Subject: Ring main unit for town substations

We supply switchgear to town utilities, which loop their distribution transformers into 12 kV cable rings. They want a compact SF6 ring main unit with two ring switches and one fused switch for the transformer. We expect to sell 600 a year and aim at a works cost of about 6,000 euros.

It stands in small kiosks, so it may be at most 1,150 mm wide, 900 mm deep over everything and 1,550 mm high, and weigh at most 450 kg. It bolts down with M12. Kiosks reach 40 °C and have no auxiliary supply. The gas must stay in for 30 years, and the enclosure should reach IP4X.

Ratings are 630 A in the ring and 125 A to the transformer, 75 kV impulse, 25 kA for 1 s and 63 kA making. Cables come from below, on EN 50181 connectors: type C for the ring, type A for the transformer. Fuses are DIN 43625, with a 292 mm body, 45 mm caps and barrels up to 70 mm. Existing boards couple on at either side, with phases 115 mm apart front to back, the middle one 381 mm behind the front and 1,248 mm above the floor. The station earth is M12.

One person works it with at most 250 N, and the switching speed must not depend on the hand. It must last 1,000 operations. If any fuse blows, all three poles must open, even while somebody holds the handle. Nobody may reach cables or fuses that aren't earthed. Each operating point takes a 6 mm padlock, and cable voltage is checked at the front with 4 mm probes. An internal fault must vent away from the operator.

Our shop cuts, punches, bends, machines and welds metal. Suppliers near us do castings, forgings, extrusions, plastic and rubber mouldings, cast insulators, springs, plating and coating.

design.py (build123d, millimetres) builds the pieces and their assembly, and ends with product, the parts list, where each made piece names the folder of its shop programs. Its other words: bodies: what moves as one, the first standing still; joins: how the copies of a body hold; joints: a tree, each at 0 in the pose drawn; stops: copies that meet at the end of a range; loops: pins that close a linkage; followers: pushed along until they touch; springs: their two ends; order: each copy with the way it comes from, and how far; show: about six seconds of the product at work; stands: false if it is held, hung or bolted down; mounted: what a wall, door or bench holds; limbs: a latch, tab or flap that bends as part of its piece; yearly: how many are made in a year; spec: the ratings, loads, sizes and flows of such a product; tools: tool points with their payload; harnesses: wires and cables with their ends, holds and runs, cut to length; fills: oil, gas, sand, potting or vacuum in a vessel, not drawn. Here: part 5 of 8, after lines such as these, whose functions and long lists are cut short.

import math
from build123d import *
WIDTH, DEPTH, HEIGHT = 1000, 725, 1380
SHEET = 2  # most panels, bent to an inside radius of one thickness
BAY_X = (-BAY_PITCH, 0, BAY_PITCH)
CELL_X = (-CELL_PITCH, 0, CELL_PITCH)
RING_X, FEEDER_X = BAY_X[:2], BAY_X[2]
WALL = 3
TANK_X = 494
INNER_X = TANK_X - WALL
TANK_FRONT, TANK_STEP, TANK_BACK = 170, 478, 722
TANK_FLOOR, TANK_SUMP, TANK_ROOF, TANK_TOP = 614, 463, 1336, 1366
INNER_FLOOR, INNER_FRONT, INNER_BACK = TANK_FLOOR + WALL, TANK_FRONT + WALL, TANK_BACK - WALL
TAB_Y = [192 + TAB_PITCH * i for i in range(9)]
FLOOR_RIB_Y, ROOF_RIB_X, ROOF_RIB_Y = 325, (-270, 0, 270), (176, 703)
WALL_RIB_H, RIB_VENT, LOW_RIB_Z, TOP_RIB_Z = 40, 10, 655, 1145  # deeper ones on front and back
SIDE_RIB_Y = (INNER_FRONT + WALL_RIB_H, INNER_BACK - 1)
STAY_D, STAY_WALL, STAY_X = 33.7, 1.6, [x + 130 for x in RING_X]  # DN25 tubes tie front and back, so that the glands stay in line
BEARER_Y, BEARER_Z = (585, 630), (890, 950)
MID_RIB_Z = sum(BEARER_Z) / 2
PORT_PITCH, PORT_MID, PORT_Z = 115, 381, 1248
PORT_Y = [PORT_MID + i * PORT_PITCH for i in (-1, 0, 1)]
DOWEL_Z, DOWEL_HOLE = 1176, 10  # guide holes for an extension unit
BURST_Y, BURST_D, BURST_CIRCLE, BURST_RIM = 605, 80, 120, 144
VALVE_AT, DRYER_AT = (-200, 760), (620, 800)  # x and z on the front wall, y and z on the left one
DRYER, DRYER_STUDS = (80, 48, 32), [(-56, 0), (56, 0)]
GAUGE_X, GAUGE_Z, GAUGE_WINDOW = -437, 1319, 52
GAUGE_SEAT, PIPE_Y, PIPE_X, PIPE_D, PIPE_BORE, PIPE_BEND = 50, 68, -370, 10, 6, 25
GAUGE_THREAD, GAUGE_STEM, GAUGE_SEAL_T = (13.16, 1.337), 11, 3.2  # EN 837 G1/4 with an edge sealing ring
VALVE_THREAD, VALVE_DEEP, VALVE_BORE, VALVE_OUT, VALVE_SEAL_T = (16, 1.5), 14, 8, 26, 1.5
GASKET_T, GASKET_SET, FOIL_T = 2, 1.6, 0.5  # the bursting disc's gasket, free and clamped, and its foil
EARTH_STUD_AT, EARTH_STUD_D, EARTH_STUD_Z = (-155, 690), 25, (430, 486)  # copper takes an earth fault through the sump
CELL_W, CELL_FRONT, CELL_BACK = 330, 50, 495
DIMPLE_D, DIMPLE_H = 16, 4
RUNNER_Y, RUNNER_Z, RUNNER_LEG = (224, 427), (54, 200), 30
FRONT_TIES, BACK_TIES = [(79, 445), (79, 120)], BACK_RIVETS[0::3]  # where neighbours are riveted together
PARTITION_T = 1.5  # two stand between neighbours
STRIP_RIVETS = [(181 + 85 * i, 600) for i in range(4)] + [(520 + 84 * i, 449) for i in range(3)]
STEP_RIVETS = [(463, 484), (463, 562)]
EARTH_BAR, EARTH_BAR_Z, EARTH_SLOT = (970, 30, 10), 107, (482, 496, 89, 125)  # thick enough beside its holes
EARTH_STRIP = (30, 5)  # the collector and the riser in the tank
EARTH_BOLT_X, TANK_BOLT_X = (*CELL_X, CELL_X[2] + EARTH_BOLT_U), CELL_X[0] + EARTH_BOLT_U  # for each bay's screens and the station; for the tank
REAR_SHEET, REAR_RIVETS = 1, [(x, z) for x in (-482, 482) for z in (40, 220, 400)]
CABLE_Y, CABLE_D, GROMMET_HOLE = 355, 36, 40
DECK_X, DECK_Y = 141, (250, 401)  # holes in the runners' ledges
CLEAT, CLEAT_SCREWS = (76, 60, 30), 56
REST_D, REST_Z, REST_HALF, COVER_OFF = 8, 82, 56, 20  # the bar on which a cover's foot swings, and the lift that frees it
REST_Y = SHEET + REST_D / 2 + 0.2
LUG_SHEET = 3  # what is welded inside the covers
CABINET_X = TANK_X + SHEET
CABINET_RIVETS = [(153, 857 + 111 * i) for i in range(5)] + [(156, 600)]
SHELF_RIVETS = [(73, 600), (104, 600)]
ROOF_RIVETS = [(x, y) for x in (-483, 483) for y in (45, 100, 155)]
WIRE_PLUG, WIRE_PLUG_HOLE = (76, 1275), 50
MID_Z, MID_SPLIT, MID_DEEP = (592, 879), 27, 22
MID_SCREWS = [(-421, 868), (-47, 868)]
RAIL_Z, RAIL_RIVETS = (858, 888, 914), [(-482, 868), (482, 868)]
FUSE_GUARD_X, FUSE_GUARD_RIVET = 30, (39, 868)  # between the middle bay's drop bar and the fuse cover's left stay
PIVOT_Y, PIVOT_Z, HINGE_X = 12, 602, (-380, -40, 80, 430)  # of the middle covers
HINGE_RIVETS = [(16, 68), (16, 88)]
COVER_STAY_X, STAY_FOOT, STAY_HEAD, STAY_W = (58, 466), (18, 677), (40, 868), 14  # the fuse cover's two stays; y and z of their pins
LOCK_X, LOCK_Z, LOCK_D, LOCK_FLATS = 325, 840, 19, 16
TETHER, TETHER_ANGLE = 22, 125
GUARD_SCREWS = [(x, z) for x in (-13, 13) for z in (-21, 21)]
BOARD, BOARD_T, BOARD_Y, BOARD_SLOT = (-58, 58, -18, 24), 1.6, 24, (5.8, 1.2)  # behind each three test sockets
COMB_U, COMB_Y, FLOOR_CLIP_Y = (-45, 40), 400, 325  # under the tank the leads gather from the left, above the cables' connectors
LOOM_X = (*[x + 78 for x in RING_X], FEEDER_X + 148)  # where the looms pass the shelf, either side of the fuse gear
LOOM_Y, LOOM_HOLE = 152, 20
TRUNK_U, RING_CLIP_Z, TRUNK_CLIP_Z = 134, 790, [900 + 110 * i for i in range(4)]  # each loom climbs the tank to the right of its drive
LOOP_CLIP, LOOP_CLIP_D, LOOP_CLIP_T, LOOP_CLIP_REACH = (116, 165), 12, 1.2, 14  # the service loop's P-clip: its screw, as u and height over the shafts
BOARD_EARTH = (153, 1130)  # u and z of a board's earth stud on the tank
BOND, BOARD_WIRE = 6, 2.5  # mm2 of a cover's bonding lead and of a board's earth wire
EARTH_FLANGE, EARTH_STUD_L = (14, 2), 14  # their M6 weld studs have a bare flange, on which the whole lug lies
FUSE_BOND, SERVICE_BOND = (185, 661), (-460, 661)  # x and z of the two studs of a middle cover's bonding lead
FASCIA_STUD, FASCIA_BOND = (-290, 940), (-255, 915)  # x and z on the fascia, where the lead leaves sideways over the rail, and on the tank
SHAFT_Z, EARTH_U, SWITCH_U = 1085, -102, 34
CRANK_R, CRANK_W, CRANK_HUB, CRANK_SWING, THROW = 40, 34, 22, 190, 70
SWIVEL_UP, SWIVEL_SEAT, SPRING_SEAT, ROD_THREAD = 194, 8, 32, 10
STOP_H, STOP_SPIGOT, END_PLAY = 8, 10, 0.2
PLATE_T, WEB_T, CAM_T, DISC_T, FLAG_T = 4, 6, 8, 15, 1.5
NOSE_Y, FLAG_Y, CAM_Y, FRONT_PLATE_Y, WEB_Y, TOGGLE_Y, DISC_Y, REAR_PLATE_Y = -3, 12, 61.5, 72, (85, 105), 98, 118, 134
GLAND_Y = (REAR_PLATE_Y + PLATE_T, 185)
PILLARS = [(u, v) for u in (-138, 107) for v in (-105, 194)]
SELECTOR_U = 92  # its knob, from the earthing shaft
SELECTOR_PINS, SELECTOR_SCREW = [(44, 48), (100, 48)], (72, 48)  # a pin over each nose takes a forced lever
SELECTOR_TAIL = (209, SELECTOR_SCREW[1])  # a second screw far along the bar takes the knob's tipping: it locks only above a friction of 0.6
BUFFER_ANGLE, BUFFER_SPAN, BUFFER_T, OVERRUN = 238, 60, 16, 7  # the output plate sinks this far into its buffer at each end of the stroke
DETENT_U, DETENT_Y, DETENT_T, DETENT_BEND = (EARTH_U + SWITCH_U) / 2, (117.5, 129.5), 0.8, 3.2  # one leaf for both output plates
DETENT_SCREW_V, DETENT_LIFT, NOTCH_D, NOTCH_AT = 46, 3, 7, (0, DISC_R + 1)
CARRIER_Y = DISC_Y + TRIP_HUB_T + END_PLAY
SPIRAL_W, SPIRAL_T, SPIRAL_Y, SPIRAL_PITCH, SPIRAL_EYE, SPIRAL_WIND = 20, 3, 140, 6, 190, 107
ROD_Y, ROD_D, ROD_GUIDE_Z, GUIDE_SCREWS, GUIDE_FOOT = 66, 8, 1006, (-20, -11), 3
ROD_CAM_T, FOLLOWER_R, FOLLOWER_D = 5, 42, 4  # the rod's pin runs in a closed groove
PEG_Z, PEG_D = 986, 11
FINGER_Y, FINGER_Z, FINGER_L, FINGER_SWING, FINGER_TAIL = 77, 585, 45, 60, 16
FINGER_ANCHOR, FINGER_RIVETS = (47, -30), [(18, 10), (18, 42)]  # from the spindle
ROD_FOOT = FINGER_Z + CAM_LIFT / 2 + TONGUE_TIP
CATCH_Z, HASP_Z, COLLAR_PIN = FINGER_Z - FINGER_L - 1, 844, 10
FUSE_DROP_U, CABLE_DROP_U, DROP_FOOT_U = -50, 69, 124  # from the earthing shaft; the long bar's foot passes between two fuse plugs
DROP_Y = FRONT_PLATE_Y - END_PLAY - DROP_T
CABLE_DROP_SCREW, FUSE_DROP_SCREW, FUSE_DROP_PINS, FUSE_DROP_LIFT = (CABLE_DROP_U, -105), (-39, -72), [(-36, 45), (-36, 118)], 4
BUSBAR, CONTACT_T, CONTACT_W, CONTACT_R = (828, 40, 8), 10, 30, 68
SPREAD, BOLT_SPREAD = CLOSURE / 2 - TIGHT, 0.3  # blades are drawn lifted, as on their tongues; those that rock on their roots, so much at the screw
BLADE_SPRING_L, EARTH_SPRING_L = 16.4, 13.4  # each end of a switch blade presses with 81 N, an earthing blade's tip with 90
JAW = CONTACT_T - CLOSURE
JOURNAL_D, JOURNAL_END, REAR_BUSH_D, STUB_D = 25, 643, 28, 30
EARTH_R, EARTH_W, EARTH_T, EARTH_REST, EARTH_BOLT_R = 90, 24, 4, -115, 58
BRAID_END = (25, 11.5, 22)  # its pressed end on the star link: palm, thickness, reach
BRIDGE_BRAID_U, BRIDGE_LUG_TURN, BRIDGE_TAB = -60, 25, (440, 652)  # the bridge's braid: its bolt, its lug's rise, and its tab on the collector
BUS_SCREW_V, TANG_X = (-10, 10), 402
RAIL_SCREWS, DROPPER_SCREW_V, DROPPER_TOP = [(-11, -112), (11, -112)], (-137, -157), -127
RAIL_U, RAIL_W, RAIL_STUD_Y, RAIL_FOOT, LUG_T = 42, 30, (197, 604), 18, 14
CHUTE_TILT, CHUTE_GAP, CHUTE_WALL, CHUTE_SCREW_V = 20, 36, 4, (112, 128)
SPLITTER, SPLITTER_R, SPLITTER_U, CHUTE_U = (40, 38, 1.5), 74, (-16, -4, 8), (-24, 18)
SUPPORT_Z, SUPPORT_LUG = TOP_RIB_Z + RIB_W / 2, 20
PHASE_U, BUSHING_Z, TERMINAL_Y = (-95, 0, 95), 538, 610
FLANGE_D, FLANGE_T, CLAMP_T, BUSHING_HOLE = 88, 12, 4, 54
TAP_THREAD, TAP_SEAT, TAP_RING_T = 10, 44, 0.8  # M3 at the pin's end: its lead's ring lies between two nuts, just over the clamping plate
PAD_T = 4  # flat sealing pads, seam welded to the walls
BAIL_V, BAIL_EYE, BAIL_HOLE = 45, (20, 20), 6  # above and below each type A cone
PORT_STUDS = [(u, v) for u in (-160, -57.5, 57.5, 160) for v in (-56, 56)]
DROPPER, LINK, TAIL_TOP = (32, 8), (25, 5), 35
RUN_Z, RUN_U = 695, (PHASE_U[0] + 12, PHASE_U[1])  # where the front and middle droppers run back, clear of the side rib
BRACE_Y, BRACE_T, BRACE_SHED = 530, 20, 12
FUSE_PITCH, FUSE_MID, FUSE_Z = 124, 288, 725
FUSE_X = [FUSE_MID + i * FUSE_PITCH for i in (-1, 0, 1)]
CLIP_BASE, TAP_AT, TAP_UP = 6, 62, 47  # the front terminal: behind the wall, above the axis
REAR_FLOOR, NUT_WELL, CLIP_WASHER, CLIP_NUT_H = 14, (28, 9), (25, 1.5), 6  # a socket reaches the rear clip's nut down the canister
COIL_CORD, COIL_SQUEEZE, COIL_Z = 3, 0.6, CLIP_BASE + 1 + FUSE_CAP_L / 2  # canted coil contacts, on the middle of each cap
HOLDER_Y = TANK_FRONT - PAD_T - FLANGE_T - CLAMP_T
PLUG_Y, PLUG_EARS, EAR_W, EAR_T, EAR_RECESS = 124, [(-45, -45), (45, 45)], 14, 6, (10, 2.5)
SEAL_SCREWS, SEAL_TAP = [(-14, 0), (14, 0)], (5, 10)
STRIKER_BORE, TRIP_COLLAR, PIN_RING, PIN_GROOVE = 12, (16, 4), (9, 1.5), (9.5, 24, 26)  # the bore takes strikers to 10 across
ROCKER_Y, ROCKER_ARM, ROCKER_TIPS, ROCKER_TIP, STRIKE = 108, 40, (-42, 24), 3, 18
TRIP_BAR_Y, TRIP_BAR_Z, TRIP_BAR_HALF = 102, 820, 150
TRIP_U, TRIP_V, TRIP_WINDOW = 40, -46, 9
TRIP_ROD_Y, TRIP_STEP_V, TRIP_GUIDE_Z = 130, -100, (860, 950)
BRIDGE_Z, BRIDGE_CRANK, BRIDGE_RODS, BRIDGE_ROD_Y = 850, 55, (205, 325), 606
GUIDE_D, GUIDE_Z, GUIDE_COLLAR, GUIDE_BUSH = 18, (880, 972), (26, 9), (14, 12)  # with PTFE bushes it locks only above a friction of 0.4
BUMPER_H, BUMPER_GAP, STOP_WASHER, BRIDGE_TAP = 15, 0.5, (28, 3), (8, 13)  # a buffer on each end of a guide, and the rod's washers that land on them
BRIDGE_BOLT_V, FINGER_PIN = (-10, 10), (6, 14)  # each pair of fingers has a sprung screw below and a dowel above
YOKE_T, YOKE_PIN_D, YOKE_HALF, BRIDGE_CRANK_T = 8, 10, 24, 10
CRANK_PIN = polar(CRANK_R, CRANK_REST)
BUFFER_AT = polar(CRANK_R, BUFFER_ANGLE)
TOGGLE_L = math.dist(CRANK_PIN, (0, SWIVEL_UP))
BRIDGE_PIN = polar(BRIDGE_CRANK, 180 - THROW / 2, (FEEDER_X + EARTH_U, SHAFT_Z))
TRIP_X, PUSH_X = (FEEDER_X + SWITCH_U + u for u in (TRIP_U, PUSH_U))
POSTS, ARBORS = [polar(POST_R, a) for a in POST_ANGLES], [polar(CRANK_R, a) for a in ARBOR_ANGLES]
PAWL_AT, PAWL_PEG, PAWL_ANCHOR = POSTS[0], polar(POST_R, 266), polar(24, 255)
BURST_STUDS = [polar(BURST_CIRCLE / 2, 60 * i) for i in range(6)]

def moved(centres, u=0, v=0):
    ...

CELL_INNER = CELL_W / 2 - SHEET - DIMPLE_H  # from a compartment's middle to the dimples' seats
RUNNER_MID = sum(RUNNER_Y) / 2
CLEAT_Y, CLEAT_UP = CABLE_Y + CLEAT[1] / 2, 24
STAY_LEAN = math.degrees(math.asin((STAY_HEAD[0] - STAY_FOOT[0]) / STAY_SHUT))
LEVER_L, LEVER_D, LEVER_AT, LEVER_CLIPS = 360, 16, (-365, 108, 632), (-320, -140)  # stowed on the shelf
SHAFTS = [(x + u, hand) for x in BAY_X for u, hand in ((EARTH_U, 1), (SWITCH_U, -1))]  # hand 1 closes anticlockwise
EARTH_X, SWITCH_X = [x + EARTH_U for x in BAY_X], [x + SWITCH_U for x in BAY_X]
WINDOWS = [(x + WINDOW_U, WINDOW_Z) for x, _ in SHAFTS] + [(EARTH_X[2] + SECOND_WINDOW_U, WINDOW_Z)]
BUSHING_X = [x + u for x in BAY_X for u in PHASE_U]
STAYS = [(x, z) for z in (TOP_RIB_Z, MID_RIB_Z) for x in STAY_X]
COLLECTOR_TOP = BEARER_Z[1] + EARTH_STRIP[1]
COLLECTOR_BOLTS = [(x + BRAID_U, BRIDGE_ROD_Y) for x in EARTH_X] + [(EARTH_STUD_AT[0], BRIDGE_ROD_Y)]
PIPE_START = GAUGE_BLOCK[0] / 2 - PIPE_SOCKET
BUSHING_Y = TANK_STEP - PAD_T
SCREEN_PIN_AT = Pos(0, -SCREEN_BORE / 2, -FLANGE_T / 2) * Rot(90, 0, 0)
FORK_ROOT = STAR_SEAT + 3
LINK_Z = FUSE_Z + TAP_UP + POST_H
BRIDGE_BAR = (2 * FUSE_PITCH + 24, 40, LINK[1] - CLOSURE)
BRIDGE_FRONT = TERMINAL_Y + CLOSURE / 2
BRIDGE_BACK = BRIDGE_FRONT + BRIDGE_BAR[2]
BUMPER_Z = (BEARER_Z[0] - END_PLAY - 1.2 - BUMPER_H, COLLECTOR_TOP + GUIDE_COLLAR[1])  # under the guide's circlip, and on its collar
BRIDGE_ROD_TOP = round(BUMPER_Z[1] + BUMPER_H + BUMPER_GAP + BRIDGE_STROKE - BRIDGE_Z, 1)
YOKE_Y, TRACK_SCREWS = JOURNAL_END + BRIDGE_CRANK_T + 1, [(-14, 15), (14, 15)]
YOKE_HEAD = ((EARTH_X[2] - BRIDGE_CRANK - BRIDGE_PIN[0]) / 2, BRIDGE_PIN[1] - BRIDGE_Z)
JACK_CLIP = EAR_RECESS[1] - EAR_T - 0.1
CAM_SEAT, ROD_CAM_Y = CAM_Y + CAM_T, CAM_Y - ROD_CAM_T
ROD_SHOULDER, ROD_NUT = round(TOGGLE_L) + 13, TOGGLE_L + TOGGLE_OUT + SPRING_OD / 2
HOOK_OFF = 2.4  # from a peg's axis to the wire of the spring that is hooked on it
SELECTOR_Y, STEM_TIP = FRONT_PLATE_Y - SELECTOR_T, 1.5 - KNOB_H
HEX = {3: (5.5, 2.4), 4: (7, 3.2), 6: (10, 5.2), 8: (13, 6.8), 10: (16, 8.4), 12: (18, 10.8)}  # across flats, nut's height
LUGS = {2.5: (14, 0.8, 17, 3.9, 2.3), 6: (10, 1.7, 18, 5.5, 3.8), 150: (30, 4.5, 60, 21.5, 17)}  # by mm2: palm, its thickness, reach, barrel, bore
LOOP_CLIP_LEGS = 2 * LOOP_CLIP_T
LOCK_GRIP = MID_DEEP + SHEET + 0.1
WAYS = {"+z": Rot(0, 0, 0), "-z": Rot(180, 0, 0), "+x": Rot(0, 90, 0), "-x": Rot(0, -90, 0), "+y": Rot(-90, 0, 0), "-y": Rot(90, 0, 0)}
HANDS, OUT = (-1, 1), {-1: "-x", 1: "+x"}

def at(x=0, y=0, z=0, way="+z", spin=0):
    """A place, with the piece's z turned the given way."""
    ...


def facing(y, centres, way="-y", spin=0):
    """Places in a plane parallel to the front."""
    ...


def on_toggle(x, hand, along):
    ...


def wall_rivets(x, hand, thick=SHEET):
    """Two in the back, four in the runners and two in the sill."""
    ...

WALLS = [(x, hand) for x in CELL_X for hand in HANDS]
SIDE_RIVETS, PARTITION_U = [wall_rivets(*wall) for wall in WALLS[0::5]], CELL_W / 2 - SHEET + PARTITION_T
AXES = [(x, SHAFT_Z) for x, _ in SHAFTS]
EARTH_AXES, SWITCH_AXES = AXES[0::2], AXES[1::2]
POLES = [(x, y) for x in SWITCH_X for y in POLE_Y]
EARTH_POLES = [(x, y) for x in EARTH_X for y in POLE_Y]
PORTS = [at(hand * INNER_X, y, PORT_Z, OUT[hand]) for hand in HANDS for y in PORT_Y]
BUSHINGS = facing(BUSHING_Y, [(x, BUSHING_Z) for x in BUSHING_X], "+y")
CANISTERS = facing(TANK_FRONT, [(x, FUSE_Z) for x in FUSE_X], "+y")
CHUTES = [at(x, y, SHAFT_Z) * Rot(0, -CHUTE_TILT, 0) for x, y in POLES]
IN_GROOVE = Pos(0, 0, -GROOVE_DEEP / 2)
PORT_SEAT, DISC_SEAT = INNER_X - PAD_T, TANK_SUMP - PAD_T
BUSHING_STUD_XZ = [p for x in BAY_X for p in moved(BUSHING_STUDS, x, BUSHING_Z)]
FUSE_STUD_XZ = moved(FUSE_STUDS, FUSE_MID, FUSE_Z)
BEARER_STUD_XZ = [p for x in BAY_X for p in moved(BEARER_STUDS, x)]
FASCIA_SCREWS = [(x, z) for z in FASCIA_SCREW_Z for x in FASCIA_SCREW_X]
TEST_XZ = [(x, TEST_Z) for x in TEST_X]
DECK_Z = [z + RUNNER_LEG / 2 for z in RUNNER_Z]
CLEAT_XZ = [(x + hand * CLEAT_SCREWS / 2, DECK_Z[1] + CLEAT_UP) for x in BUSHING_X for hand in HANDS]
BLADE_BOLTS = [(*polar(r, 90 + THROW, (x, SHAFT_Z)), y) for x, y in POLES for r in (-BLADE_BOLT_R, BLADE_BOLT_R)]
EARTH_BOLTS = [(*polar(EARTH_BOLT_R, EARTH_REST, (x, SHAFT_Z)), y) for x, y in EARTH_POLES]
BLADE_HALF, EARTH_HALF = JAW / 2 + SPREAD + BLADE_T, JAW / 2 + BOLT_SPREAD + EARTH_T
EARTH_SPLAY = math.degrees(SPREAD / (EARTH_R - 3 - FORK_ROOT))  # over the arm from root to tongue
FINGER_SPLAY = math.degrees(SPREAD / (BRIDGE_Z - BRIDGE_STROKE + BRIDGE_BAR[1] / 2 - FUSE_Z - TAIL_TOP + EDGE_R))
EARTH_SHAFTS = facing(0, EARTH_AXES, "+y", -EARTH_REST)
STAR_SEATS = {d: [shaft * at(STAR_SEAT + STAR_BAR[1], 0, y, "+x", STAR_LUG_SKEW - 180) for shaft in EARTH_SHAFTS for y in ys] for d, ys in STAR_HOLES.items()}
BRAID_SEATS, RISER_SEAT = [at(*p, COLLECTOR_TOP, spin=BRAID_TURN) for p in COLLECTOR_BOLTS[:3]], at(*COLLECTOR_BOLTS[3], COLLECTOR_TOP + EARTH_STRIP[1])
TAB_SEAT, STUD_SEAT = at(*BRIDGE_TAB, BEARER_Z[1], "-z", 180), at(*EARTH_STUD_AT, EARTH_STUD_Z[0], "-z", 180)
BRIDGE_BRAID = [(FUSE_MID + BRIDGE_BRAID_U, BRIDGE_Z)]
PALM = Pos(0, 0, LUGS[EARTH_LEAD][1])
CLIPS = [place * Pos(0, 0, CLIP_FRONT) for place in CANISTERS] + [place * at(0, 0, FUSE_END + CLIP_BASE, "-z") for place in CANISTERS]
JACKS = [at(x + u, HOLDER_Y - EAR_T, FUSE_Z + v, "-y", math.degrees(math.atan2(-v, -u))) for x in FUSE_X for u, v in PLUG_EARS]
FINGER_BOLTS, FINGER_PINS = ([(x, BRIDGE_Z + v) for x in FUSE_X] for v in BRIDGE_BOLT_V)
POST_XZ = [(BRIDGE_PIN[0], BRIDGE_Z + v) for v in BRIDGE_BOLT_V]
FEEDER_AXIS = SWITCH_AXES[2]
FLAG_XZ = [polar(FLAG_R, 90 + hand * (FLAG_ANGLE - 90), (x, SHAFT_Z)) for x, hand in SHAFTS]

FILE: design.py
PAWL_SPRING_Y = DISC_Y - 6
PAWL_SPRING_LEAN = math.degrees(math.atan2(PAWL_PEG[0] - PAWL_ANCHOR[0], PAWL_PEG[1] - PAWL_ANCHOR[1]))
FINGER_SPRING_LEAN = -math.degrees(math.atan2(FINGER_ANCHOR[0] - FINGER_TAIL, FINGER_ANCHOR[1]))
LOCK, GAUGE = at(LOCK_X, 0, LOCK_Z, "-y"), at(GAUGE_X, GAUGE_SEAT, GAUGE_Z, "-y")
DRYER_SEAT = at(-INNER_X, *DRYER_AT, "+x", 90)
TAPS = [place * SCREEN_PIN_AT for place in BUSHINGS]
BONDS = [place for cover, spin, behind, wall in ((FUSE_BOND, 90, FUSE_BOND, HOLDER_Y), (SERVICE_BOND, 90, SERVICE_BOND, TANK_FRONT),
                                                 (FASCIA_STUD, 0, FASCIA_BOND, TANK_FRONT))
         for place in facing(SHEET, [cover], "+y", spin) + facing(wall, [behind], spin=-90)]  # on a cover, and behind it
BOARD_EARTHS = facing(TANK_FRONT, [(x + BOARD_EARTH[0], BOARD_EARTH[1]) for x in BAY_X], spin=90)
ON_FLANGE = Pos(0, 0, EARTH_FLANGE[1])
FLOOR_CLIPS = [place for x, loom in zip(BAY_X, LOOM_X)
               for place in (*[at(x + u, COMB_Y, TANK_FLOOR, "-z") for u in COMB_U], at(loom, FLOOR_CLIP_Y, TANK_FLOOR, "-z", 90))]
WALL_CLIPS = [facing(TANK_FRONT, [(loom, RING_CLIP_Z)] * (x in RING_X) + [(x + TRUNK_U, z) for z in TRUNK_CLIP_Z], spin=90) for x, loom in zip(BAY_X, LOOM_X)]
LOOP_SCREW_XZ = [p for x in BAY_X for p in moved([LOOP_CLIP], x, SHAFT_Z)]
STAY_SIDES = list(zip(COVER_STAY_X, HANDS))

AT = {
    # Base
    "Base side right": [at(WIDTH / 2)],
    "Base side left": [at(-WIDTH / 2)],
    "Partition right": [at(x + PARTITION_U) for x in CELL_X[:2]],
    "Partition left": [at(x - PARTITION_U) for x in CELL_X[1:]],
    "Partition rivet": [place for wall in WALLS[1:5] for place in wall_rivets(*wall, PARTITION_T)],
    "Sill": [at(x, CELL_FRONT + SHEET) for x in CELL_X],
    "Sill ledge": [at(x) for x in CELL_X],
    "Sill rivet": [place for wall in SIDE_RIVETS for place in wall[6:]],
    "Rest arm": [at(x + hand * (REST_HALF + PLATE_T / 2), REST_Y, REST_Z) for x in CELL_X for hand in HANDS],
    "Rest bar": [at(x, REST_Y, REST_Z, "+x") for x in CELL_X],
    "Cell back": [at(x, CELL_BACK) for x in CELL_X],
    "Cell back rivet": [place for wall in SIDE_RIVETS for place in wall[:2]],
    "Base side rivet": [at(hand * (WIDTH / 2 - DIMPLE_H), y, z, OUT[hand]) for hand in HANDS for y, z in BACK_TIES],
    "Cell spacer": [at(x + CELL_INNER + PARTITION_T, y, z, "+x") for x in CELL_X[:2] for y, z in FRONT_TIES + BACK_TIES],
    "Front tie rivet": [at(hand * CELL_INNER, y, z, OUT[-hand]) for hand in HANDS for y, z in FRONT_TIES],
    "Back tie rivet": [at(hand * (CELL_INNER - SHEET), y, z, OUT[-hand]) for hand in HANDS for y, z in BACK_TIES],
    "Runner": [at(x + hand * CELL_INNER, RUNNER_MID, z, spin=90 - 90 * hand) for x in CELL_X for hand in HANDS for z in RUNNER_Z],
    "Runner rivet": [place for wall in SIDE_RIVETS for place in wall[2:6]],
    "Gland plate": [at(x, 0, DECK_Z[0]) for x in CELL_X],
    "Rear gland plate": [at(x, 0, DECK_Z[0]) for x in CELL_X],
    "Gland plate screw": [at(x + hand * DECK_X, y, DECK_Z[0] + SHEET) for x in CELL_X for hand in HANDS for y in DECK_Y],
    "Cable grommet": [at(x + u, CABLE_Y, DECK_Z[0] + SHEET) for x in CELL_X for u in PHASE_U],
    "Cleat rail": [at(x, CLEAT_Y, DECK_Z[1]) for x in CELL_X],
    "Cleat rail rivet": [at(x + hand * DECK_X, DECK_Y[1], DECK_Z[1] + SHEET) for x in CELL_X for hand in HANDS],
    "Cable cleat": [at(x, CABLE_Y, DECK_Z[1] + CLEAT_UP) for x in BUSHING_X],
    "Cleat bolt": facing(CLEAT_Y - CLEAT[1] + 10, CLEAT_XZ),
    "Cleat nut": facing(CLEAT_Y + SHEET, CLEAT_XZ, "+y"),
    "Rear panel": [at(0, DEPTH - SHEET - REAR_SHEET)],
    "Rear panel rivet": facing(DEPTH, REAR_RIVETS, "+y"),
    "Earth bar": [at(0, CELL_BACK, EARTH_BAR_Z)],
    "Earth bolt": facing(CELL_BACK + SHEET, [(x, EARTH_BAR_Z) for x in EARTH_BOLT_X], "+y"),
    "Tank lead bolt": [at(TANK_BOLT_X, CELL_BACK + SHEET, EARTH_BAR_Z, "+y") * PALM],
    "Earth nut": facing(CELL_BACK - EARTH_BAR[2], [(x, EARTH_BAR_Z) for x in (*EARTH_BOLT_X, TANK_BOLT_X)]),
    "Earth terminal nut": facing(CELL_BACK - EARTH_BAR[2] - HEX[12][1], [(x, EARTH_BAR_Z) for x in EARTH_BOLT_X]),
    "Earth slot plug": [at(hand * WIDTH / 2, sum(EARTH_SLOT[:2]) / 2, sum(EARTH_SLOT[2:]) / 2, OUT[hand]) for hand in HANDS],
    # Tank
    "Tank body": [at()],
    "Tank lid": [at()],
    "Tank side": [at(-TANK_X), at(INNER_X)],
    "Port doubler": [at(-TANK_X - WALL), at(TANK_X)],
    "Port collar": [place * Pos(0, 0, WALL) for place in PORTS],
    "Side stiffener": [at(hand * INNER_X, TAB_Y[4], spin=90 - 90 * hand) for hand in HANDS],
    "Tank rib": [at(0, FLOOR_RIB_Y, INNER_FLOOR)],
    "Side rib": [at(hand * INNER_X, sum(SIDE_RIB_Y) / 2, z, OUT[-hand], 90) for hand in HANDS for z in (TOP_RIB_Z, LOW_RIB_Z)],
    "Roof rib": [at(x, ROOF_RIB_Y[0], TANK_ROOF - WALL, "-z", -90) for x in ROOF_RIB_X],
    "Long front rib": [at(0, INNER_FRONT, TOP_RIB_Z, "+y")],
    "Short front rib": [at(0, INNER_FRONT, MID_RIB_Z, "+y")],
    "Short back rib": [at(0, INNER_BACK, z, "-y") for z in (TOP_RIB_Z, MID_RIB_Z, LOW_RIB_Z)],
    "Tank stay": facing(0, STAYS, "+y"),
    "Cross bearer": [at()],
    "Shaft gland": facing(GLAND_Y[0], AXES, "+y"),
    "Drive boss": facing(GLAND_Y[0], [p for x in BAY_X for p in moved(PILLARS, x, SHAFT_Z)], "+y"),
    "Earth boss": [at(*EARTH_STUD_AT, TANK_SUMP, "-z")],
    "Earth stud": [at(*EARTH_STUD_AT)],
    "Earth collector": [at(0, 0, BEARER_Z[1])],
    "Earth riser": [at(EARTH_STUD_AT[0])],
    "Earth riser screw": [at(*EARTH_STUD_AT, EARTH_STUD_Z[1] + EARTH_STRIP[1])],
    "Tank earth lug": [STUD_SEAT, at(TANK_BOLT_X, CELL_BACK + SHEET, EARTH_BAR_Z, "+y", -90)],
    "Tank earth bolt": [STUD_SEAT * PALM],
    "Tank rivet": [at(hand * CABINET_X, y, z, OUT[hand]) for hand in HANDS for y, z in STRIP_RIVETS],
    "Step rivet": [at(hand * WIDTH / 2, y, z, OUT[hand]) for hand in HANDS for y, z in STEP_RIVETS],
    "Step spacer": [at(hand * TANK_X, y, z, OUT[hand]) for hand in HANDS for y, z in STEP_RIVETS],
    "Valve boss": facing(TANK_FRONT, [VALVE_AT]),
    "Valve seal": facing(TANK_FRONT - VALVE_OUT, [VALVE_AT]),
    "Fill valve": facing(TANK_FRONT - VALVE_OUT - VALVE_SEAL_T, [VALVE_AT]),
    "Pipe boss": facing(TANK_FRONT, [(PIPE_X, GAUGE_Z)]),
    "Gauge block": [at(GAUGE_X, GAUGE_SEAT, GAUGE_Z)],
    "Gauge pipe": [at(GAUGE_X + PIPE_START, PIPE_Y, GAUGE_Z)],
    "Gauge seal": [GAUGE * at(0, 0, -GAUGE_STEM, "-z")],
    "Gauge case": [GAUGE],
    "Gauge dial": [GAUGE],
    "Gauge pointer": [GAUGE],
    "Gauge window": [GAUGE],
    "Disc pad": [at(0, BURST_Y, TANK_SUMP, "-z")],
    "Disc gasket": [at(0, BURST_Y, DISC_SEAT + (GASKET_T - GASKET_SET) / 2, "-z")],
    "Bursting disc": [at(0, BURST_Y, DISC_SEAT - GASKET_SET, "-z")],
    "Disc ring": [at(0, BURST_Y, DISC_SEAT - GASKET_SET - FOIL_T, "-z")],
    "Disc stud": [at(x, BURST_Y + y, DISC_SEAT, "-z") for x, y in BURST_STUDS],
    "Disc nut": [at(x, BURST_Y + y, DISC_SEAT - GASKET_SET - FOIL_T - CLAMP_T, "-z") for x, y in BURST_STUDS],
    "Desiccant": [DRYER_SEAT],
    "Desiccant cage": [DRYER_SEAT],
    "Cage stud": [DRYER_SEAT * at(u, v) for u, v in DRYER_STUDS],
    "Cage nut": [DRYER_SEAT * at(u, v, SHEET) for u, v in DRYER_STUDS],
    # Bushings
    "Ring bushing": BUSHINGS[:6],
    "Ring conductor": BUSHINGS[:6],
    "Feeder bushing": BUSHINGS[6:],
    "Feeder conductor": BUSHINGS[6:],
    "Bushing screen": BUSHINGS,
    "Screen pin": TAPS,
    "Screen pin nut": [place * Pos(0, 0, z) for z in (TAP_SEAT - HEX[3][1], TAP_SEAT + TAP_RING_T) for place in TAPS],
    "Bushing O-ring": [place * IN_GROOVE for place in BUSHINGS],
    "Bushing pad": facing(TANK_STEP, [(x, BUSHING_Z) for x in BAY_X]),
    "Bushing plate": facing(BUSHING_Y - FLANGE_T, [(x, BUSHING_Z) for x in BAY_X]),
    "Bail eye": [at(x, BUSHING_Y - FLANGE_T - CLAMP_T, BUSHING_Z + hand * BAIL_V) for x in BUSHING_X[6:] for hand in HANDS],
    "Bushing stud": facing(BUSHING_Y, BUSHING_STUD_XZ),
    "Bushing nut": facing(BUSHING_Y - FLANGE_T - CLAMP_T, BUSHING_STUD_XZ),
    "Port bushing": PORTS,
    "Port conductor": PORTS,
    "Port cup": PORTS,
    "Port O-ring": [place * Pos(0, 0, -PAD_T) * IN_GROOVE for place in PORTS],
    "Port pad": [at(hand * INNER_X, PORT_MID, PORT_Z, OUT[-hand], 90) for hand in HANDS],
    "Port plate": [at(hand * (PORT_SEAT - FLANGE_T), PORT_MID, PORT_Z, OUT[-hand], 90) for hand in HANDS],
    "Port stud": [at(hand * PORT_SEAT, y, z, OUT[-hand]) for hand in HANDS for y, z in moved(PORT_STUDS, PORT_MID, PORT_Z)],
    "Port nut": [at(hand * (PORT_SEAT - FLANGE_T - CLAMP_T), y, z, OUT[-hand]) for hand in HANDS for y, z in moved(PORT_STUDS, PORT_MID, PORT_Z)],
    "Port plug": PORTS,
    "Port plug core": PORTS,
    "Dowel plug": [at(hand * (TANK_X + WALL), y, DOWEL_Z, OUT[hand]) for hand in HANDS for y in PORT_Y],
    # Switches and bars
    "Busbar": [at(0, y, PORT_Z) for y in PORT_Y],
    "Busbar end screw": [at(hand * TANG_X, y + BUSBAR[2] / 2, PORT_Z, "+y") for y in PORT_Y for hand in HANDS],
    "Busbar support": [at(x, 0, SUPPORT_Z) for x in STAY_X],
    "Support stud": [at(x, RAIL_STUD_Y[0], SUPPORT_Z) for x in STAY_X],
    "Stay stud": [at(x, RAIL_STUD_Y[1], TOP_RIB_Z + STAY_D / 2) for x in STAY_X],
    "Support nut": [at(x, y, SUPPORT_Z + RAIL_FOOT) for x in STAY_X for y in RAIL_STUD_Y],
    "Support screw": [at(x, y - BUSBAR[2] / 2 - SUPPORT_LUG, PORT_Z, "-y") for y in PORT_Y for x in STAY_X],
    "Upper contact": [at(x, y, SHAFT_Z) for x, y in POLES],
    "Upper contact screw": [at(x, y - CONTACT_T / 2 - BUSBAR[2], PORT_Z + v, "-y") for x, y in POLES for v in BUS_SCREW_V],
    "Arc chute": CHUTES,
    "Splitter plate": [place * Pos(u, 0, SPLITTER_R) for place in CHUTES for u in SPLITTER_U],
    "Chute screw": [at(x, y + CONTACT_T / 2 + CHUTE_WALL, SHAFT_Z + v, "+y") for x, y in POLES for v in CHUTE_SCREW_V],
    "Lower contact": [at(x, y, SHAFT_Z) for x, y in POLES],
    "Lower contact screw": [at(x + u, y - CONTACT_T / 2 - LUG_T, SHAFT_Z + v, "-y") for x, y in POLES for u, v in RAIL_SCREWS],
    "Contact rail": [at(x, 0, SHAFT_Z) for x in SWITCH_X],
    "Rail stud": [at(x + RAIL_U, y, BEARER_Z[1]) for x in SWITCH_X for y in RAIL_STUD_Y],
    "Rail nut": [at(x + RAIL_U, y, BEARER_Z[1] + RAIL_FOOT) for x in SWITCH_X for y in RAIL_STUD_Y],
    "Rotor": facing(0, SWITCH_AXES, "+y", 90 - THROW),
    "Rotor front stub": facing(0, SWITCH_AXES, "+y", EARTH_REST),
    "Rotor rear stub": facing(0, SWITCH_AXES, "+y", 90 - THROW),
    "Switch blade": [at(x, y + hand * BLADE_HALF, SHAFT_Z, way, hand * (THROW - 90)) for x, y in POLES for hand, way in zip(HANDS, ("+y", "-y"))],
    "Blade screw": [at(x, y - BLADE_HALF, z, "-y") for x, z, y in BLADE_BOLTS],
    "Blade spring": [at(x, y + BLADE_HALF, z, "+y") for x, z, y in BLADE_BOLTS],
    "Blade nut": [at(x, y + BLADE_HALF + BLADE_SPRING_L, z, "+y") for x, z, y in BLADE_BOLTS],
    "Earthing shaft": EARTH_SHAFTS,
    "Earthing lug": [at(x, y + JAW / 2, SHAFT_Z, "-y", EARTH_REST) for x, y in EARTH_POLES],
    "Earthing blade": [at(x, y + off, SHAFT_Z, "-y", EARTH_REST) * Pos(FORK_ROOT, 0) * Rot(0, hand * EARTH_SPLAY, 0) * Pos(-FORK_ROOT, 0)
                       for x, y in EARTH_POLES for hand, off in ((-1, -JAW / 2), (1, JAW / 2 + EARTH_T))],
    "Earthing screw": [at(x, y - EARTH_HALF, z, "-y") for x, z, y in EARTH_BOLTS],
    "Earthing spring": [at(x, y + EARTH_HALF, z, "+y") for x, z, y in EARTH_BOLTS],
    "Earthing nut": [at(x, y + EARTH_HALF + EARTH_SPRING_L, z, "+y") for x, z, y in EARTH_BOLTS],
    "Star link": EARTH_SHAFTS,
    "Star screw": STAR_SEATS[8],
    "Star lug": STAR_SEATS[10],
    "Star lug screw": [place * Pos(0, 0, BRAID_END[1]) for place in STAR_SEATS[10]],
    "Braid lug": BRAID_SEATS + facing(BRIDGE_BACK, BRIDGE_BRAID, "+y", -BRIDGE_LUG_TURN),
    "Braid screw": [place * PALM for place in BRAID_SEATS] + [RISER_SEAT, at(*BRIDGE_TAB, COLLECTOR_TOP)],
    "Braid nut": [at(*p, BEARER_Z[1] - WALL, "-z") for p in COLLECTOR_BOLTS] + [TAB_SEAT * PALM],
    "Bearing outer ring": facing(GLAND_Y[0], AXES, "+y"),
    "Bearing inner ring": facing(GLAND_Y[0], AXES, "+y"),
    "Shaft seal": [at(x, GLAND_Y[0] + y, z, "+y") for y in (20, 13) for x, z in AXES],
    "Bearing plate": [at(x, BEARER_Y[1], SHAFT_Z) for x in BAY_X],
    "Rear bush": facing(BEARER_Y[1], AXES),
    "Bearer stud": facing(BEARER_Y[1], BEARER_STUD_XZ, "+y"),
    "Bearer nut": facing(BEARER_Y[1] + PLATE_T, BEARER_STUD_XZ, "+y"),
    "Front dropper": [at(x) for x in RING_X],
    "Middle dropper": [at(x) for x in RING_X],
    "Rear dropper": [at(x) for x in RING_X],
    "Dropper top screw": [at(x, y + CONTACT_T / 2 + DROPPER[1], SHAFT_Z + v, "+y") for x, y in POLES[:6] for v in DROPPER_SCREW_V],
    "Dropper foot screw": facing(TERMINAL_Y + DROPPER[1], [(x, BUSHING_Z) for x in BUSHING_X[:6]], "+y"),
    "Dropper brace": [at(x, BRACE_Y, RUN_Z + DROPPER[1]) for x in RING_X],
    "Brace screw": [at(x + u, BRACE_Y, RUN_Z + DROPPER[1] + BRACE_T) for x in RING_X for u in RUN_U],
    "Front feeder bar": [at()],
    "Middle feeder bar": [at()],
    "Rear feeder bar": [at()],
    "Feeder bar screw": [at(x, y + CONTACT_T / 2 + LINK[1], SHAFT_Z + v, "+y") for x, y in POLES[6:] for v in DROPPER_SCREW_V],
    "Left tail bar": [at(FUSE_X[0], TERMINAL_Y, FUSE_Z)],
    "Middle tail bar": [at(FUSE_X[1], TERMINAL_Y, FUSE_Z)],
    "Right tail bar": [at(FUSE_X[2], TERMINAL_Y, FUSE_Z)],
    "Tail bar screw": facing(TERMINAL_Y + LINK[1], [(x, FUSE_Z) for x in FUSE_X] + [(x, BUSHING_Z) for x in BUSHING_X[6:]], "+y"),
    "Bridge bar": [at(FUSE_MID, BRIDGE_FRONT, BRIDGE_Z)],
    "Bridge finger": [at(x, y, BRIDGE_Z + BRIDGE_BAR[1] / 2) * Rot(hand * FINGER_SPLAY, 0, 0) * Pos(0, 0, -BRIDGE_BAR[1] / 2)
                      for hand, y in ((-1, BRIDGE_FRONT - EARTH_T), (1, BRIDGE_BACK)) for x in FUSE_X],
    "Bridge pin": facing((BRIDGE_FRONT + BRIDGE_BACK - FINGER_PIN[1]) / 2, FINGER_PINS, "+y"),
    "Bridge screw": facing(BRIDGE_FRONT - BOLT_SPREAD - EARTH_T, FINGER_BOLTS),
    "Bridge spring": facing(BRIDGE_BACK + BOLT_SPREAD + EARTH_T, FINGER_BOLTS, "+y"),
    "Bridge nut": facing(BRIDGE_BACK + BOLT_SPREAD + EARTH_T + EARTH_SPRING_L, FINGER_BOLTS, "+y"),
    "Bridge lug": [TAB_SEAT],
    "Bridge lug screw": facing(BRIDGE_FRONT, BRIDGE_BRAID),
    "Bridge lug nut": [place * PALM for place in facing(BRIDGE_BACK, BRIDGE_BRAID, "+y")],
    "Bridge rod": [at(x, BRIDGE_ROD_Y, BRIDGE_Z) for x in BRIDGE_RODS],
    "Bridge guide": [at(x, BRIDGE_ROD_Y) for x in BRIDGE_RODS],
    "Guide bush": [at(x, BRIDGE_ROD_Y, z, way) for x in BRIDGE_RODS for z, way in zip(GUIDE_Z, ("+z", "-z"))],
    "Guide circlip": [at(x, BRIDGE_ROD_Y, BEARER_Z[0] - END_PLAY, "-z") for x in BRIDGE_RODS],
    "Bridge buffer": [at(x, BRIDGE_ROD_Y, z) for z in BUMPER_Z for x in BRIDGE_RODS],
    "Bridge collar": [at(x, BRIDGE_ROD_Y, BRIDGE_Z + BRIDGE_BAR[1] / 2) for x in BRIDGE_RODS],
    "Bridge washer": [at(x, BRIDGE_ROD_Y, BRIDGE_Z + BRIDGE_ROD_TOP) for x in BRIDGE_RODS],
    "Bridge washer screw": [at(x, BRIDGE_ROD_Y, BRIDGE_Z + BRIDGE_ROD_TOP + STOP_WASHER[1]) for x in BRIDGE_RODS],
    "Bridge rod screw": facing(BRIDGE_BACK, [(x, BRIDGE_Z + v) for x in BRIDGE_RODS for v in BRIDGE_BOLT_V], "+y"),
    "Bridge post": facing(BRIDGE_BACK, POST_XZ, "+y"),
    "Bridge post screw": facing(BRIDGE_FRONT, POST_XZ),
    "Bridge crank": [at(EARTH_X[2], JOURNAL_END, SHAFT_Z)],
    "Bridge yoke": [at(BRIDGE_PIN[0], YOKE_Y, BRIDGE_Z)],
    "Yoke screw": facing(YOKE_Y + YOKE_T, POST_XZ, "+y"),

    "Yoke track": [at(BRIDGE_PIN[0] + YOKE_HEAD[0], YOKE_Y + YOKE_T, BRIDGE_PIN[1])],
    "Track screw": facing(YOKE_Y + YOKE_T + WEB_T, moved(TRACK_SCREWS, BRIDGE_PIN[0] + YOKE_HEAD[0], BRIDGE_PIN[1]), "+y"),
    "Yoke pin": facing(JOURNAL_END + BRIDGE_CRANK_T, [BRIDGE_PIN], "+y"),
    # Fuse gear
    "Fuse canister": CANISTERS,
    "Canister ring": CANISTERS,
    "Canister boss": [at(x, TANK_FRONT + TAP_AT, FUSE_Z) for x in FUSE_X],
    "Canister terminal": CANISTERS,
    "Canister O-ring": [place * Pos(0, 0, -PAD_T) * IN_GROOVE for place in CANISTERS],
    "Canister pad": [at(FUSE_MID, TANK_FRONT, FUSE_Z, "-y")],
    "Canister post": [at(x, TANK_FRONT + TAP_AT, FUSE_Z + TAP_UP) for x in FUSE_X],
    "Canister post screw": [at(x, TANK_FRONT + TAP_AT, LINK_Z + LINK[1]) for x in FUSE_X],
    "Holding plate": [at(FUSE_MID, HOLDER_Y + CLAMP_T, FUSE_Z, "-y")],
    "Holding stud": facing(TANK_FRONT - PAD_T, FUSE_STUD_XZ),
    "Holding nut": facing(HOLDER_Y, FUSE_STUD_XZ),
    "Fuse": CANISTERS,
    "Front fuse clip": CLIPS[:3],
    "Rear fuse clip": CLIPS[3:],
    "Rear clip washer": [place * Pos(0, 0, CLIP_BASE - NUT_WELL[1]) for place in CLIPS[3:]],
    "Rear clip nut": [place * Pos(0, 0, CLIP_BASE - NUT_WELL[1] + CLIP_WASHER[1]) for place in CLIPS[3:]],
    "Front clip spring": [place * Pos(0, 0, COIL_Z) for place in CLIPS[:3]],
    "Rear clip spring": [place * Pos(0, 0, COIL_Z) for place in CLIPS[3:]],
    "Contact spring": [place * Pos(0, 0, CLIP_BASE / 2) for place in CLIPS[:3]],
    "Fuse seal": CANISTERS,
    "Seal core": CANISTERS,
    "Seal core screw": facing(PLUG_Y, [p for x in FUSE_X for p in moved(SEAL_SCREWS, x, FUSE_Z)]),
    "Fuse plug": CANISTERS,
    "Fuse plug screw": JACKS,
    "Plug screw washer": [place * at(0, 0, JACK_CLIP - 0.05, "-z") for place in JACKS],
    "Trip pin": CANISTERS,
    "Trip pin O-ring": [place * Pos(0, 0, sum(PIN_GROOVE[1:]) / 2) for place in CANISTERS],
    "Trip rocker": [at(x, ROCKER_Y, FUSE_Z + ROCKER_ARM) for x in FUSE_X],
    "Rocker pin": [at(x - 6, ROCKER_Y, FUSE_Z + ROCKER_ARM, "-x") for x in FUSE_X],
    "Trip bar": [at(FUSE_MID, TRIP_BAR_Y, TRIP_BAR_Z)],
    "Trip bar lug": [at(FUSE_MID + hand * (TRIP_BAR_HALF + 0.3 + CLAMP_T / 2) - CLAMP_T / 2, TRIP_BAR_Y, TRIP_BAR_Z) for hand in HANDS],
    "Trip bar screw": [at(FUSE_MID + hand * (TRIP_BAR_HALF + 0.3), TRIP_BAR_Y, TRIP_BAR_Z, OUT[-hand]) for hand in HANDS],
    "Trip rod": [at(TRIP_X, 0, SHAFT_Z)],
    "Push rod": [at(PUSH_X, TRIP_ROD_Y, SHAFT_Z)],
    "Trip rod guide": [at(x, TRIP_ROD_Y, TRIP_GUIDE_Z[0]) for x in (TRIP_X, PUSH_X)],
    "Trip hub": [at(SWITCH_X[2], DISC_Y, SHAFT_Z)],
    "Trip carrier": [at(SWITCH_X[2], CARRIER_Y, SHAFT_Z)],
    "Arbor pin": facing(CARRIER_Y, moved(ARBORS[:1], *FEEDER_AXIS), "+y"),
    "Carrier dog": facing(DISC_Y, moved(ARBORS[1:], *FEEDER_AXIS), "+y"),
    "Trip spring": [at(SWITCH_X[2], SPIRAL_Y, SHAFT_Z)],
    "Trip pawl": [at(SWITCH_X[2], CARRIER_Y, SHAFT_Z)],
    "Pawl shaft": facing(0, moved(POSTS, *FEEDER_AXIS), "+y"),
    "Pawl nut": facing(DISC_Y, moved(POSTS, *FEEDER_AXIS)),
    "Pawl peg": facing(PAWL_SPRING_Y - 4, moved([PAWL_PEG], *FEEDER_AXIS)),
    "Pawl anchor": facing(PAWL_SPRING_Y - 4, moved([PAWL_ANCHOR], *FEEDER_AXIS)),
    "Pawl spring": [at(SWITCH_X[2] + PAWL_ANCHOR[0], PAWL_SPRING_Y, SHAFT_Z + PAWL_ANCHOR[1]) * Rot(0, PAWL_SPRING_LEAN, 0) * Pos(0, 0, HOOK_OFF)],
    # Drives
    "Drive rear plate": [at(x, REAR_PLATE_Y, SHAFT_Z) for x in RING_X],
    "Feeder rear plate": [at(FEEDER_X, REAR_PLATE_Y, SHAFT_Z)],
    "Drive front plate": [at(x, FRONT_PLATE_Y, SHAFT_Z) for x in BAY_X],
    "Drive pillar": facing(FRONT_PLATE_Y + PLATE_T, [p for x in BAY_X for p in moved(PILLARS, x, SHAFT_Z)], "+y"),
    "Drive screw": facing(FRONT_PLATE_Y, [p for x in BAY_X for p in moved(PILLARS, x, SHAFT_Z)]),
    "Loop clip": facing(FRONT_PLATE_Y, moved(LOOP_SCREW_XZ, LOOP_CLIP_REACH), spin=180),
    "Loop clip screw": facing(FRONT_PLATE_Y - LOOP_CLIP_LEGS, LOOP_SCREW_XZ),
    "Stop pin": facing(FRONT_PLATE_Y, [p for axis in EARTH_AXES for p in moved(SELECTOR_PINS, *axis)] + moved(FUSE_DROP_PINS, *EARTH_AXES[2])),
    "Stop bar": facing(0, [(x + hand * BUFFER_AT[0], SHAFT_Z + BUFFER_AT[1]) for x, hand in SHAFTS], "+y"),
    "Buffer": [at(x, REAR_PLATE_Y, SHAFT_Z, "-y", 90 + hand * (BUFFER_ANGLE - 90)) for x, hand in SHAFTS],
    "Front bush": facing(FRONT_PLATE_Y, AXES),
    "Operating shaft": facing(0, AXES, "+y"),
    "Crank web": [at(x, y + WEB_T, SHAFT_Z, "-y", 90 - hand * CRANK_SWING / 2) for x, hand in SHAFTS for y in WEB_Y],
    "Crank pin": facing(WEB_Y[0], [(x + hand * CRANK_PIN[0], SHAFT_Z + CRANK_PIN[1]) for x, hand in SHAFTS], "+y"),
    "Spring rod": [on_toggle(x, hand, 0) for x, hand in SHAFTS],
    "Toggle spring": [on_toggle(x, hand, SPRING_SEAT) for x, hand in SHAFTS],
    "Spring swivel": [on_toggle(x, hand, TOGGLE_L) * WAYS["+y"] for x, hand in SHAFTS],
    "Spring rod nut": [on_toggle(x, hand, ROD_NUT) for x, hand in SHAFTS],
    "Output plate": [at(x, DISC_Y + DISC_T / 2, SHAFT_Z, spin=90 - 90 * hand) for x, hand in SHAFTS[:5]],
    "Detent leaf": [at(x + DETENT_U, REAR_PLATE_Y, SHAFT_Z) for x in BAY_X],
    "Detent screw": facing(REAR_PLATE_Y - DETENT_T, [(x + DETENT_U, SHAFT_Z + DETENT_SCREW_V) for x in BAY_X]),
    "Earthing cam": facing(CAM_SEAT, EARTH_AXES),
    "Switch cam": facing(CAM_SEAT, SWITCH_AXES, spin=180),
    "Rod cam": facing(CAM_Y, EARTH_AXES),
    "Cam circlip": [at(x, ROD_CAM_Y if hand > 0 else CAM_Y, SHAFT_Z, "-y") for x, hand in SHAFTS],
    "Selector": [at(x, SELECTOR_Y, z) for x, z in EARTH_AXES],
    "Selector screw": facing(FRONT_PLATE_Y, [p for axis in EARTH_AXES for p in moved([SELECTOR_SCREW, SELECTOR_TAIL], *axis)]),
    "Selector wave washer": facing(SELECTOR_Y, moved(EARTH_AXES, *SELECTOR_SCREW)),
    "Selector stem": facing(0, moved(EARTH_AXES, SELECTOR_U), "+y"),
    "Selector knob": facing(-0.5, moved(EARTH_AXES, SELECTOR_U)),
    "Flag arm": facing(0, FLAG_XZ[:5], "+y"),
    "Feeder flag arm": facing(0, FLAG_XZ[5:], "+y"),
    "Flag screw": facing(FLAG_Y, FLAG_XZ),
    "Earthing flag": [at(x, FLAG_Y, z) for x, z in EARTH_AXES],
    "Switch flag": [at(x, FLAG_Y, z) for x, z in SWITCH_AXES],
    # Cover interlocks
    "Cover rod": [at(x, ROD_Y, ROD_FOOT) for x in EARTH_X],
    "Follower pin": facing(ROD_Y + ROD_D / 2 - 16, moved(EARTH_AXES, v=-FOLLOWER_R)),
    "Cover peg": [at(x, 0, PEG_Z, "+y") for x in EARTH_X],
    "Peg stud": [at(x, ROD_Y + ROD_D / 2, PEG_Z, "+y") for x in EARTH_X],
    "Rod collar": [at(EARTH_X[2], ROD_Y, HASP_Z - 3)],
    "Collar pin": [at(EARTH_X[2] - 8, ROD_Y, HASP_Z - 3 + COLLAR_PIN, "+x")],
    "Rod guide": [at(x, ROD_Y, ROD_GUIDE_Z) for x in EARTH_X],
    "Rod guide screw": facing(FRONT_PLATE_Y - GUIDE_FOOT, [(x + u, ROD_GUIDE_Z) for x in EARTH_X for u in GUIDE_SCREWS]),
    "Cover finger": [at(x, FINGER_Y, FINGER_Z) for x in EARTH_X],
    "Finger bracket": [at(x, FINGER_Y, FINGER_Z) for x in EARTH_X],
    "Finger bracket rivet": [at(*p, TANK_FLOOR) for x in EARTH_X for p in moved(FINGER_RIVETS, x, FINGER_Y)],
    "Finger spindle": [at(x + 3, FINGER_Y, FINGER_Z, "-x") for x in EARTH_X],
    "Finger spindle nut": [at(x + 3 + SHEET, FINGER_Y, FINGER_Z, "+x") for x in EARTH_X],
    "Finger peg": [at(x - 11, FINGER_Y + FINGER_TAIL, FINGER_Z, "-x") for x in EARTH_X],
    "Finger anchor": [at(x - 11, FINGER_Y + FINGER_ANCHOR[0], FINGER_Z + FINGER_ANCHOR[1], "-x") for x in EARTH_X],
    "Finger spring": [at(x - 7, FINGER_Y + FINGER_TAIL, FINGER_Z) * Rot(FINGER_SPRING_LEAN, 0, 0) * Pos(0, 0, HOOK_OFF) for x in EARTH_X],
    "Cable drop bar": [at(x, DROP_Y, z) for x, z in EARTH_AXES],
    "Fuse drop bar": [at(EARTH_X[2], SELECTOR_Y - 1, SHAFT_Z)],
    "Drop bar screw": facing(FRONT_PLATE_Y, moved(EARTH_AXES, *CABLE_DROP_SCREW)),
    "Fuse drop bar screw": facing(FRONT_PLATE_Y, moved(EARTH_AXES[2:], *FUSE_DROP_SCREW)),
    # Cabinet
    "Shelf": [at()],
    "Shelf rivet": [at(hand * CABINET_X, y, z, OUT[hand]) for hand in HANDS for y, z in SHELF_RIVETS],
    "Shelf grommet": [at(x, LOOM_Y, TANK_FLOOR) for x in LOOM_X],
    "Fuse guard": [at(FUSE_GUARD_X)],
    "Lead clip": sum(WALL_CLIPS, FLOOR_CLIPS),
    "Cabinet side right": [at(CABINET_X)],
    "Cabinet side left": [at(-CABINET_X)],
    "Cabinet rivet": [at(hand * CABINET_X, y, z, OUT[hand]) for hand in HANDS for y, z in CABINET_RIVETS],
    "Wiring plug": [at(hand * CABINET_X, *WIRE_PLUG, OUT[hand]) for hand in HANDS],
    "Cabinet roof": [at()],
    "Roof rivet": [at(x, y, HEIGHT) for x, y in ROOF_RIVETS],
    "Fascia rail": [at()],
    "Fascia rail rivet": facing(MID_DEEP, [*RAIL_RIVETS, FUSE_GUARD_RIVET]),
    "Rail clinch nut": facing(2 * SHEET, FASCIA_SCREWS[:6], "+y") + facing(MID_DEEP + SHEET, MID_SCREWS, "+y"),
    "Roof clinch nut": facing(2 * SHEET, FASCIA_SCREWS[6:], "+y"),
    "Fascia": [at()],
    "Window pane": facing(SHEET, [*WINDOWS, (TRIP_X, SHAFT_Z + TRIP_V)], "+y"),
    "Gauge pane": facing(SHEET, [(GAUGE_X, GAUGE_Z)], "+y"),
    "Fascia screw": facing(0, FASCIA_SCREWS),
    "Socket guard": facing(0, AXES),
    "Guard screw": facing(-2.5, [p for x, z in AXES for p in moved(GUARD_SCREWS, x, z)]),
    "Test socket": facing(0, TEST_XZ),
    "Test socket nut": facing(SHEET, TEST_XZ, "+y"),
    "Test cap": facing(0, TEST_XZ, spin=TETHER_ANGLE),
    "Coupling board": facing(BOARD_Y, TEST_XZ[1::3], "+y"),
    "Lever bar": [at(*LEVER_AT, "+x") * Pos(0, 0, -12)],
    "Lever socket": [at(*LEVER_AT)],
    "Lever clip": [at(x, LEVER_AT[1], TANK_FLOOR) for x in LEVER_CLIPS],
    "Lever clip rivet": [at(x, LEVER_AT[1], TANK_FLOOR + SHEET) for x in LEVER_CLIPS],
    # Covers
    "Service cover": [at()],
    "Service cover screw": facing(0, MID_SCREWS),
    "Service cover spacer": facing(SHEET, MID_SCREWS, "+y"),
    "Fuse cover": [at()],
    "Fuse cover keeper": [at(EARTH_X[2], ROD_Y, HASP_Z)],
    "Fuse cover ramp": [at(EARTH_X[2] + FUSE_DROP_U, 0, HASP_Z + LUG_SHEET)],
    "Bonding stud": BONDS + BOARD_EARTHS,
    "Bonding lug": [place * ON_FLANGE for place in BONDS],
    "Board earth lug": [place * ON_FLANGE for place in BOARD_EARTHS],
    "Bonding nut": [place * ON_FLANGE * Pos(0, 0, LUGS[wire][1]) for places, wire in ((BONDS, BOND), (BOARD_EARTHS, BOARD_WIRE)) for place in places],
    "Hinge lug": [at(x - 0.3, PIVOT_Y, PIVOT_Z) for x in HINGE_X],
    "Hinge bracket": [at(x, PIVOT_Y, PIVOT_Z) for x in HINGE_X],
    "Hinge screw": [at(x, PIVOT_Y, PIVOT_Z, "-x") for x in HINGE_X],
    "Hinge rivet": [at(*p, TANK_FLOOR + SHEET) for x in HINGE_X for p in moved(HINGE_RIVETS, x)],
    "Cover stay": [at(x + hand * PLATE_T / 2, *STAY_FOOT) * Rot(-STAY_LEAN, 0, 0) for x, hand in STAY_SIDES],
    "Stay lug": [at(x - hand * PLATE_T / 2, *pin) for pin in (STAY_FOOT, STAY_HEAD) for x, hand in STAY_SIDES],
    "Stay screw": [at(x, *pin, OUT[hand]) for pin in (STAY_FOOT, STAY_HEAD) for x, hand in STAY_SIDES],
    "Lock housing": [LOCK],
    "Lock wing": [LOCK],
    "Lock cylinder": [LOCK],
    "Lock nut": [LOCK * at(0, 0, -SHEET, "-z")],
    "Lock tongue": [LOCK * Pos(0, 0, -LOCK_GRIP)],
    "Lock screw": [LOCK * at(0, 0, -LOCK_GRIP - 3, "-z")],
    "Cable cover": [at(x) for x in CELL_X],
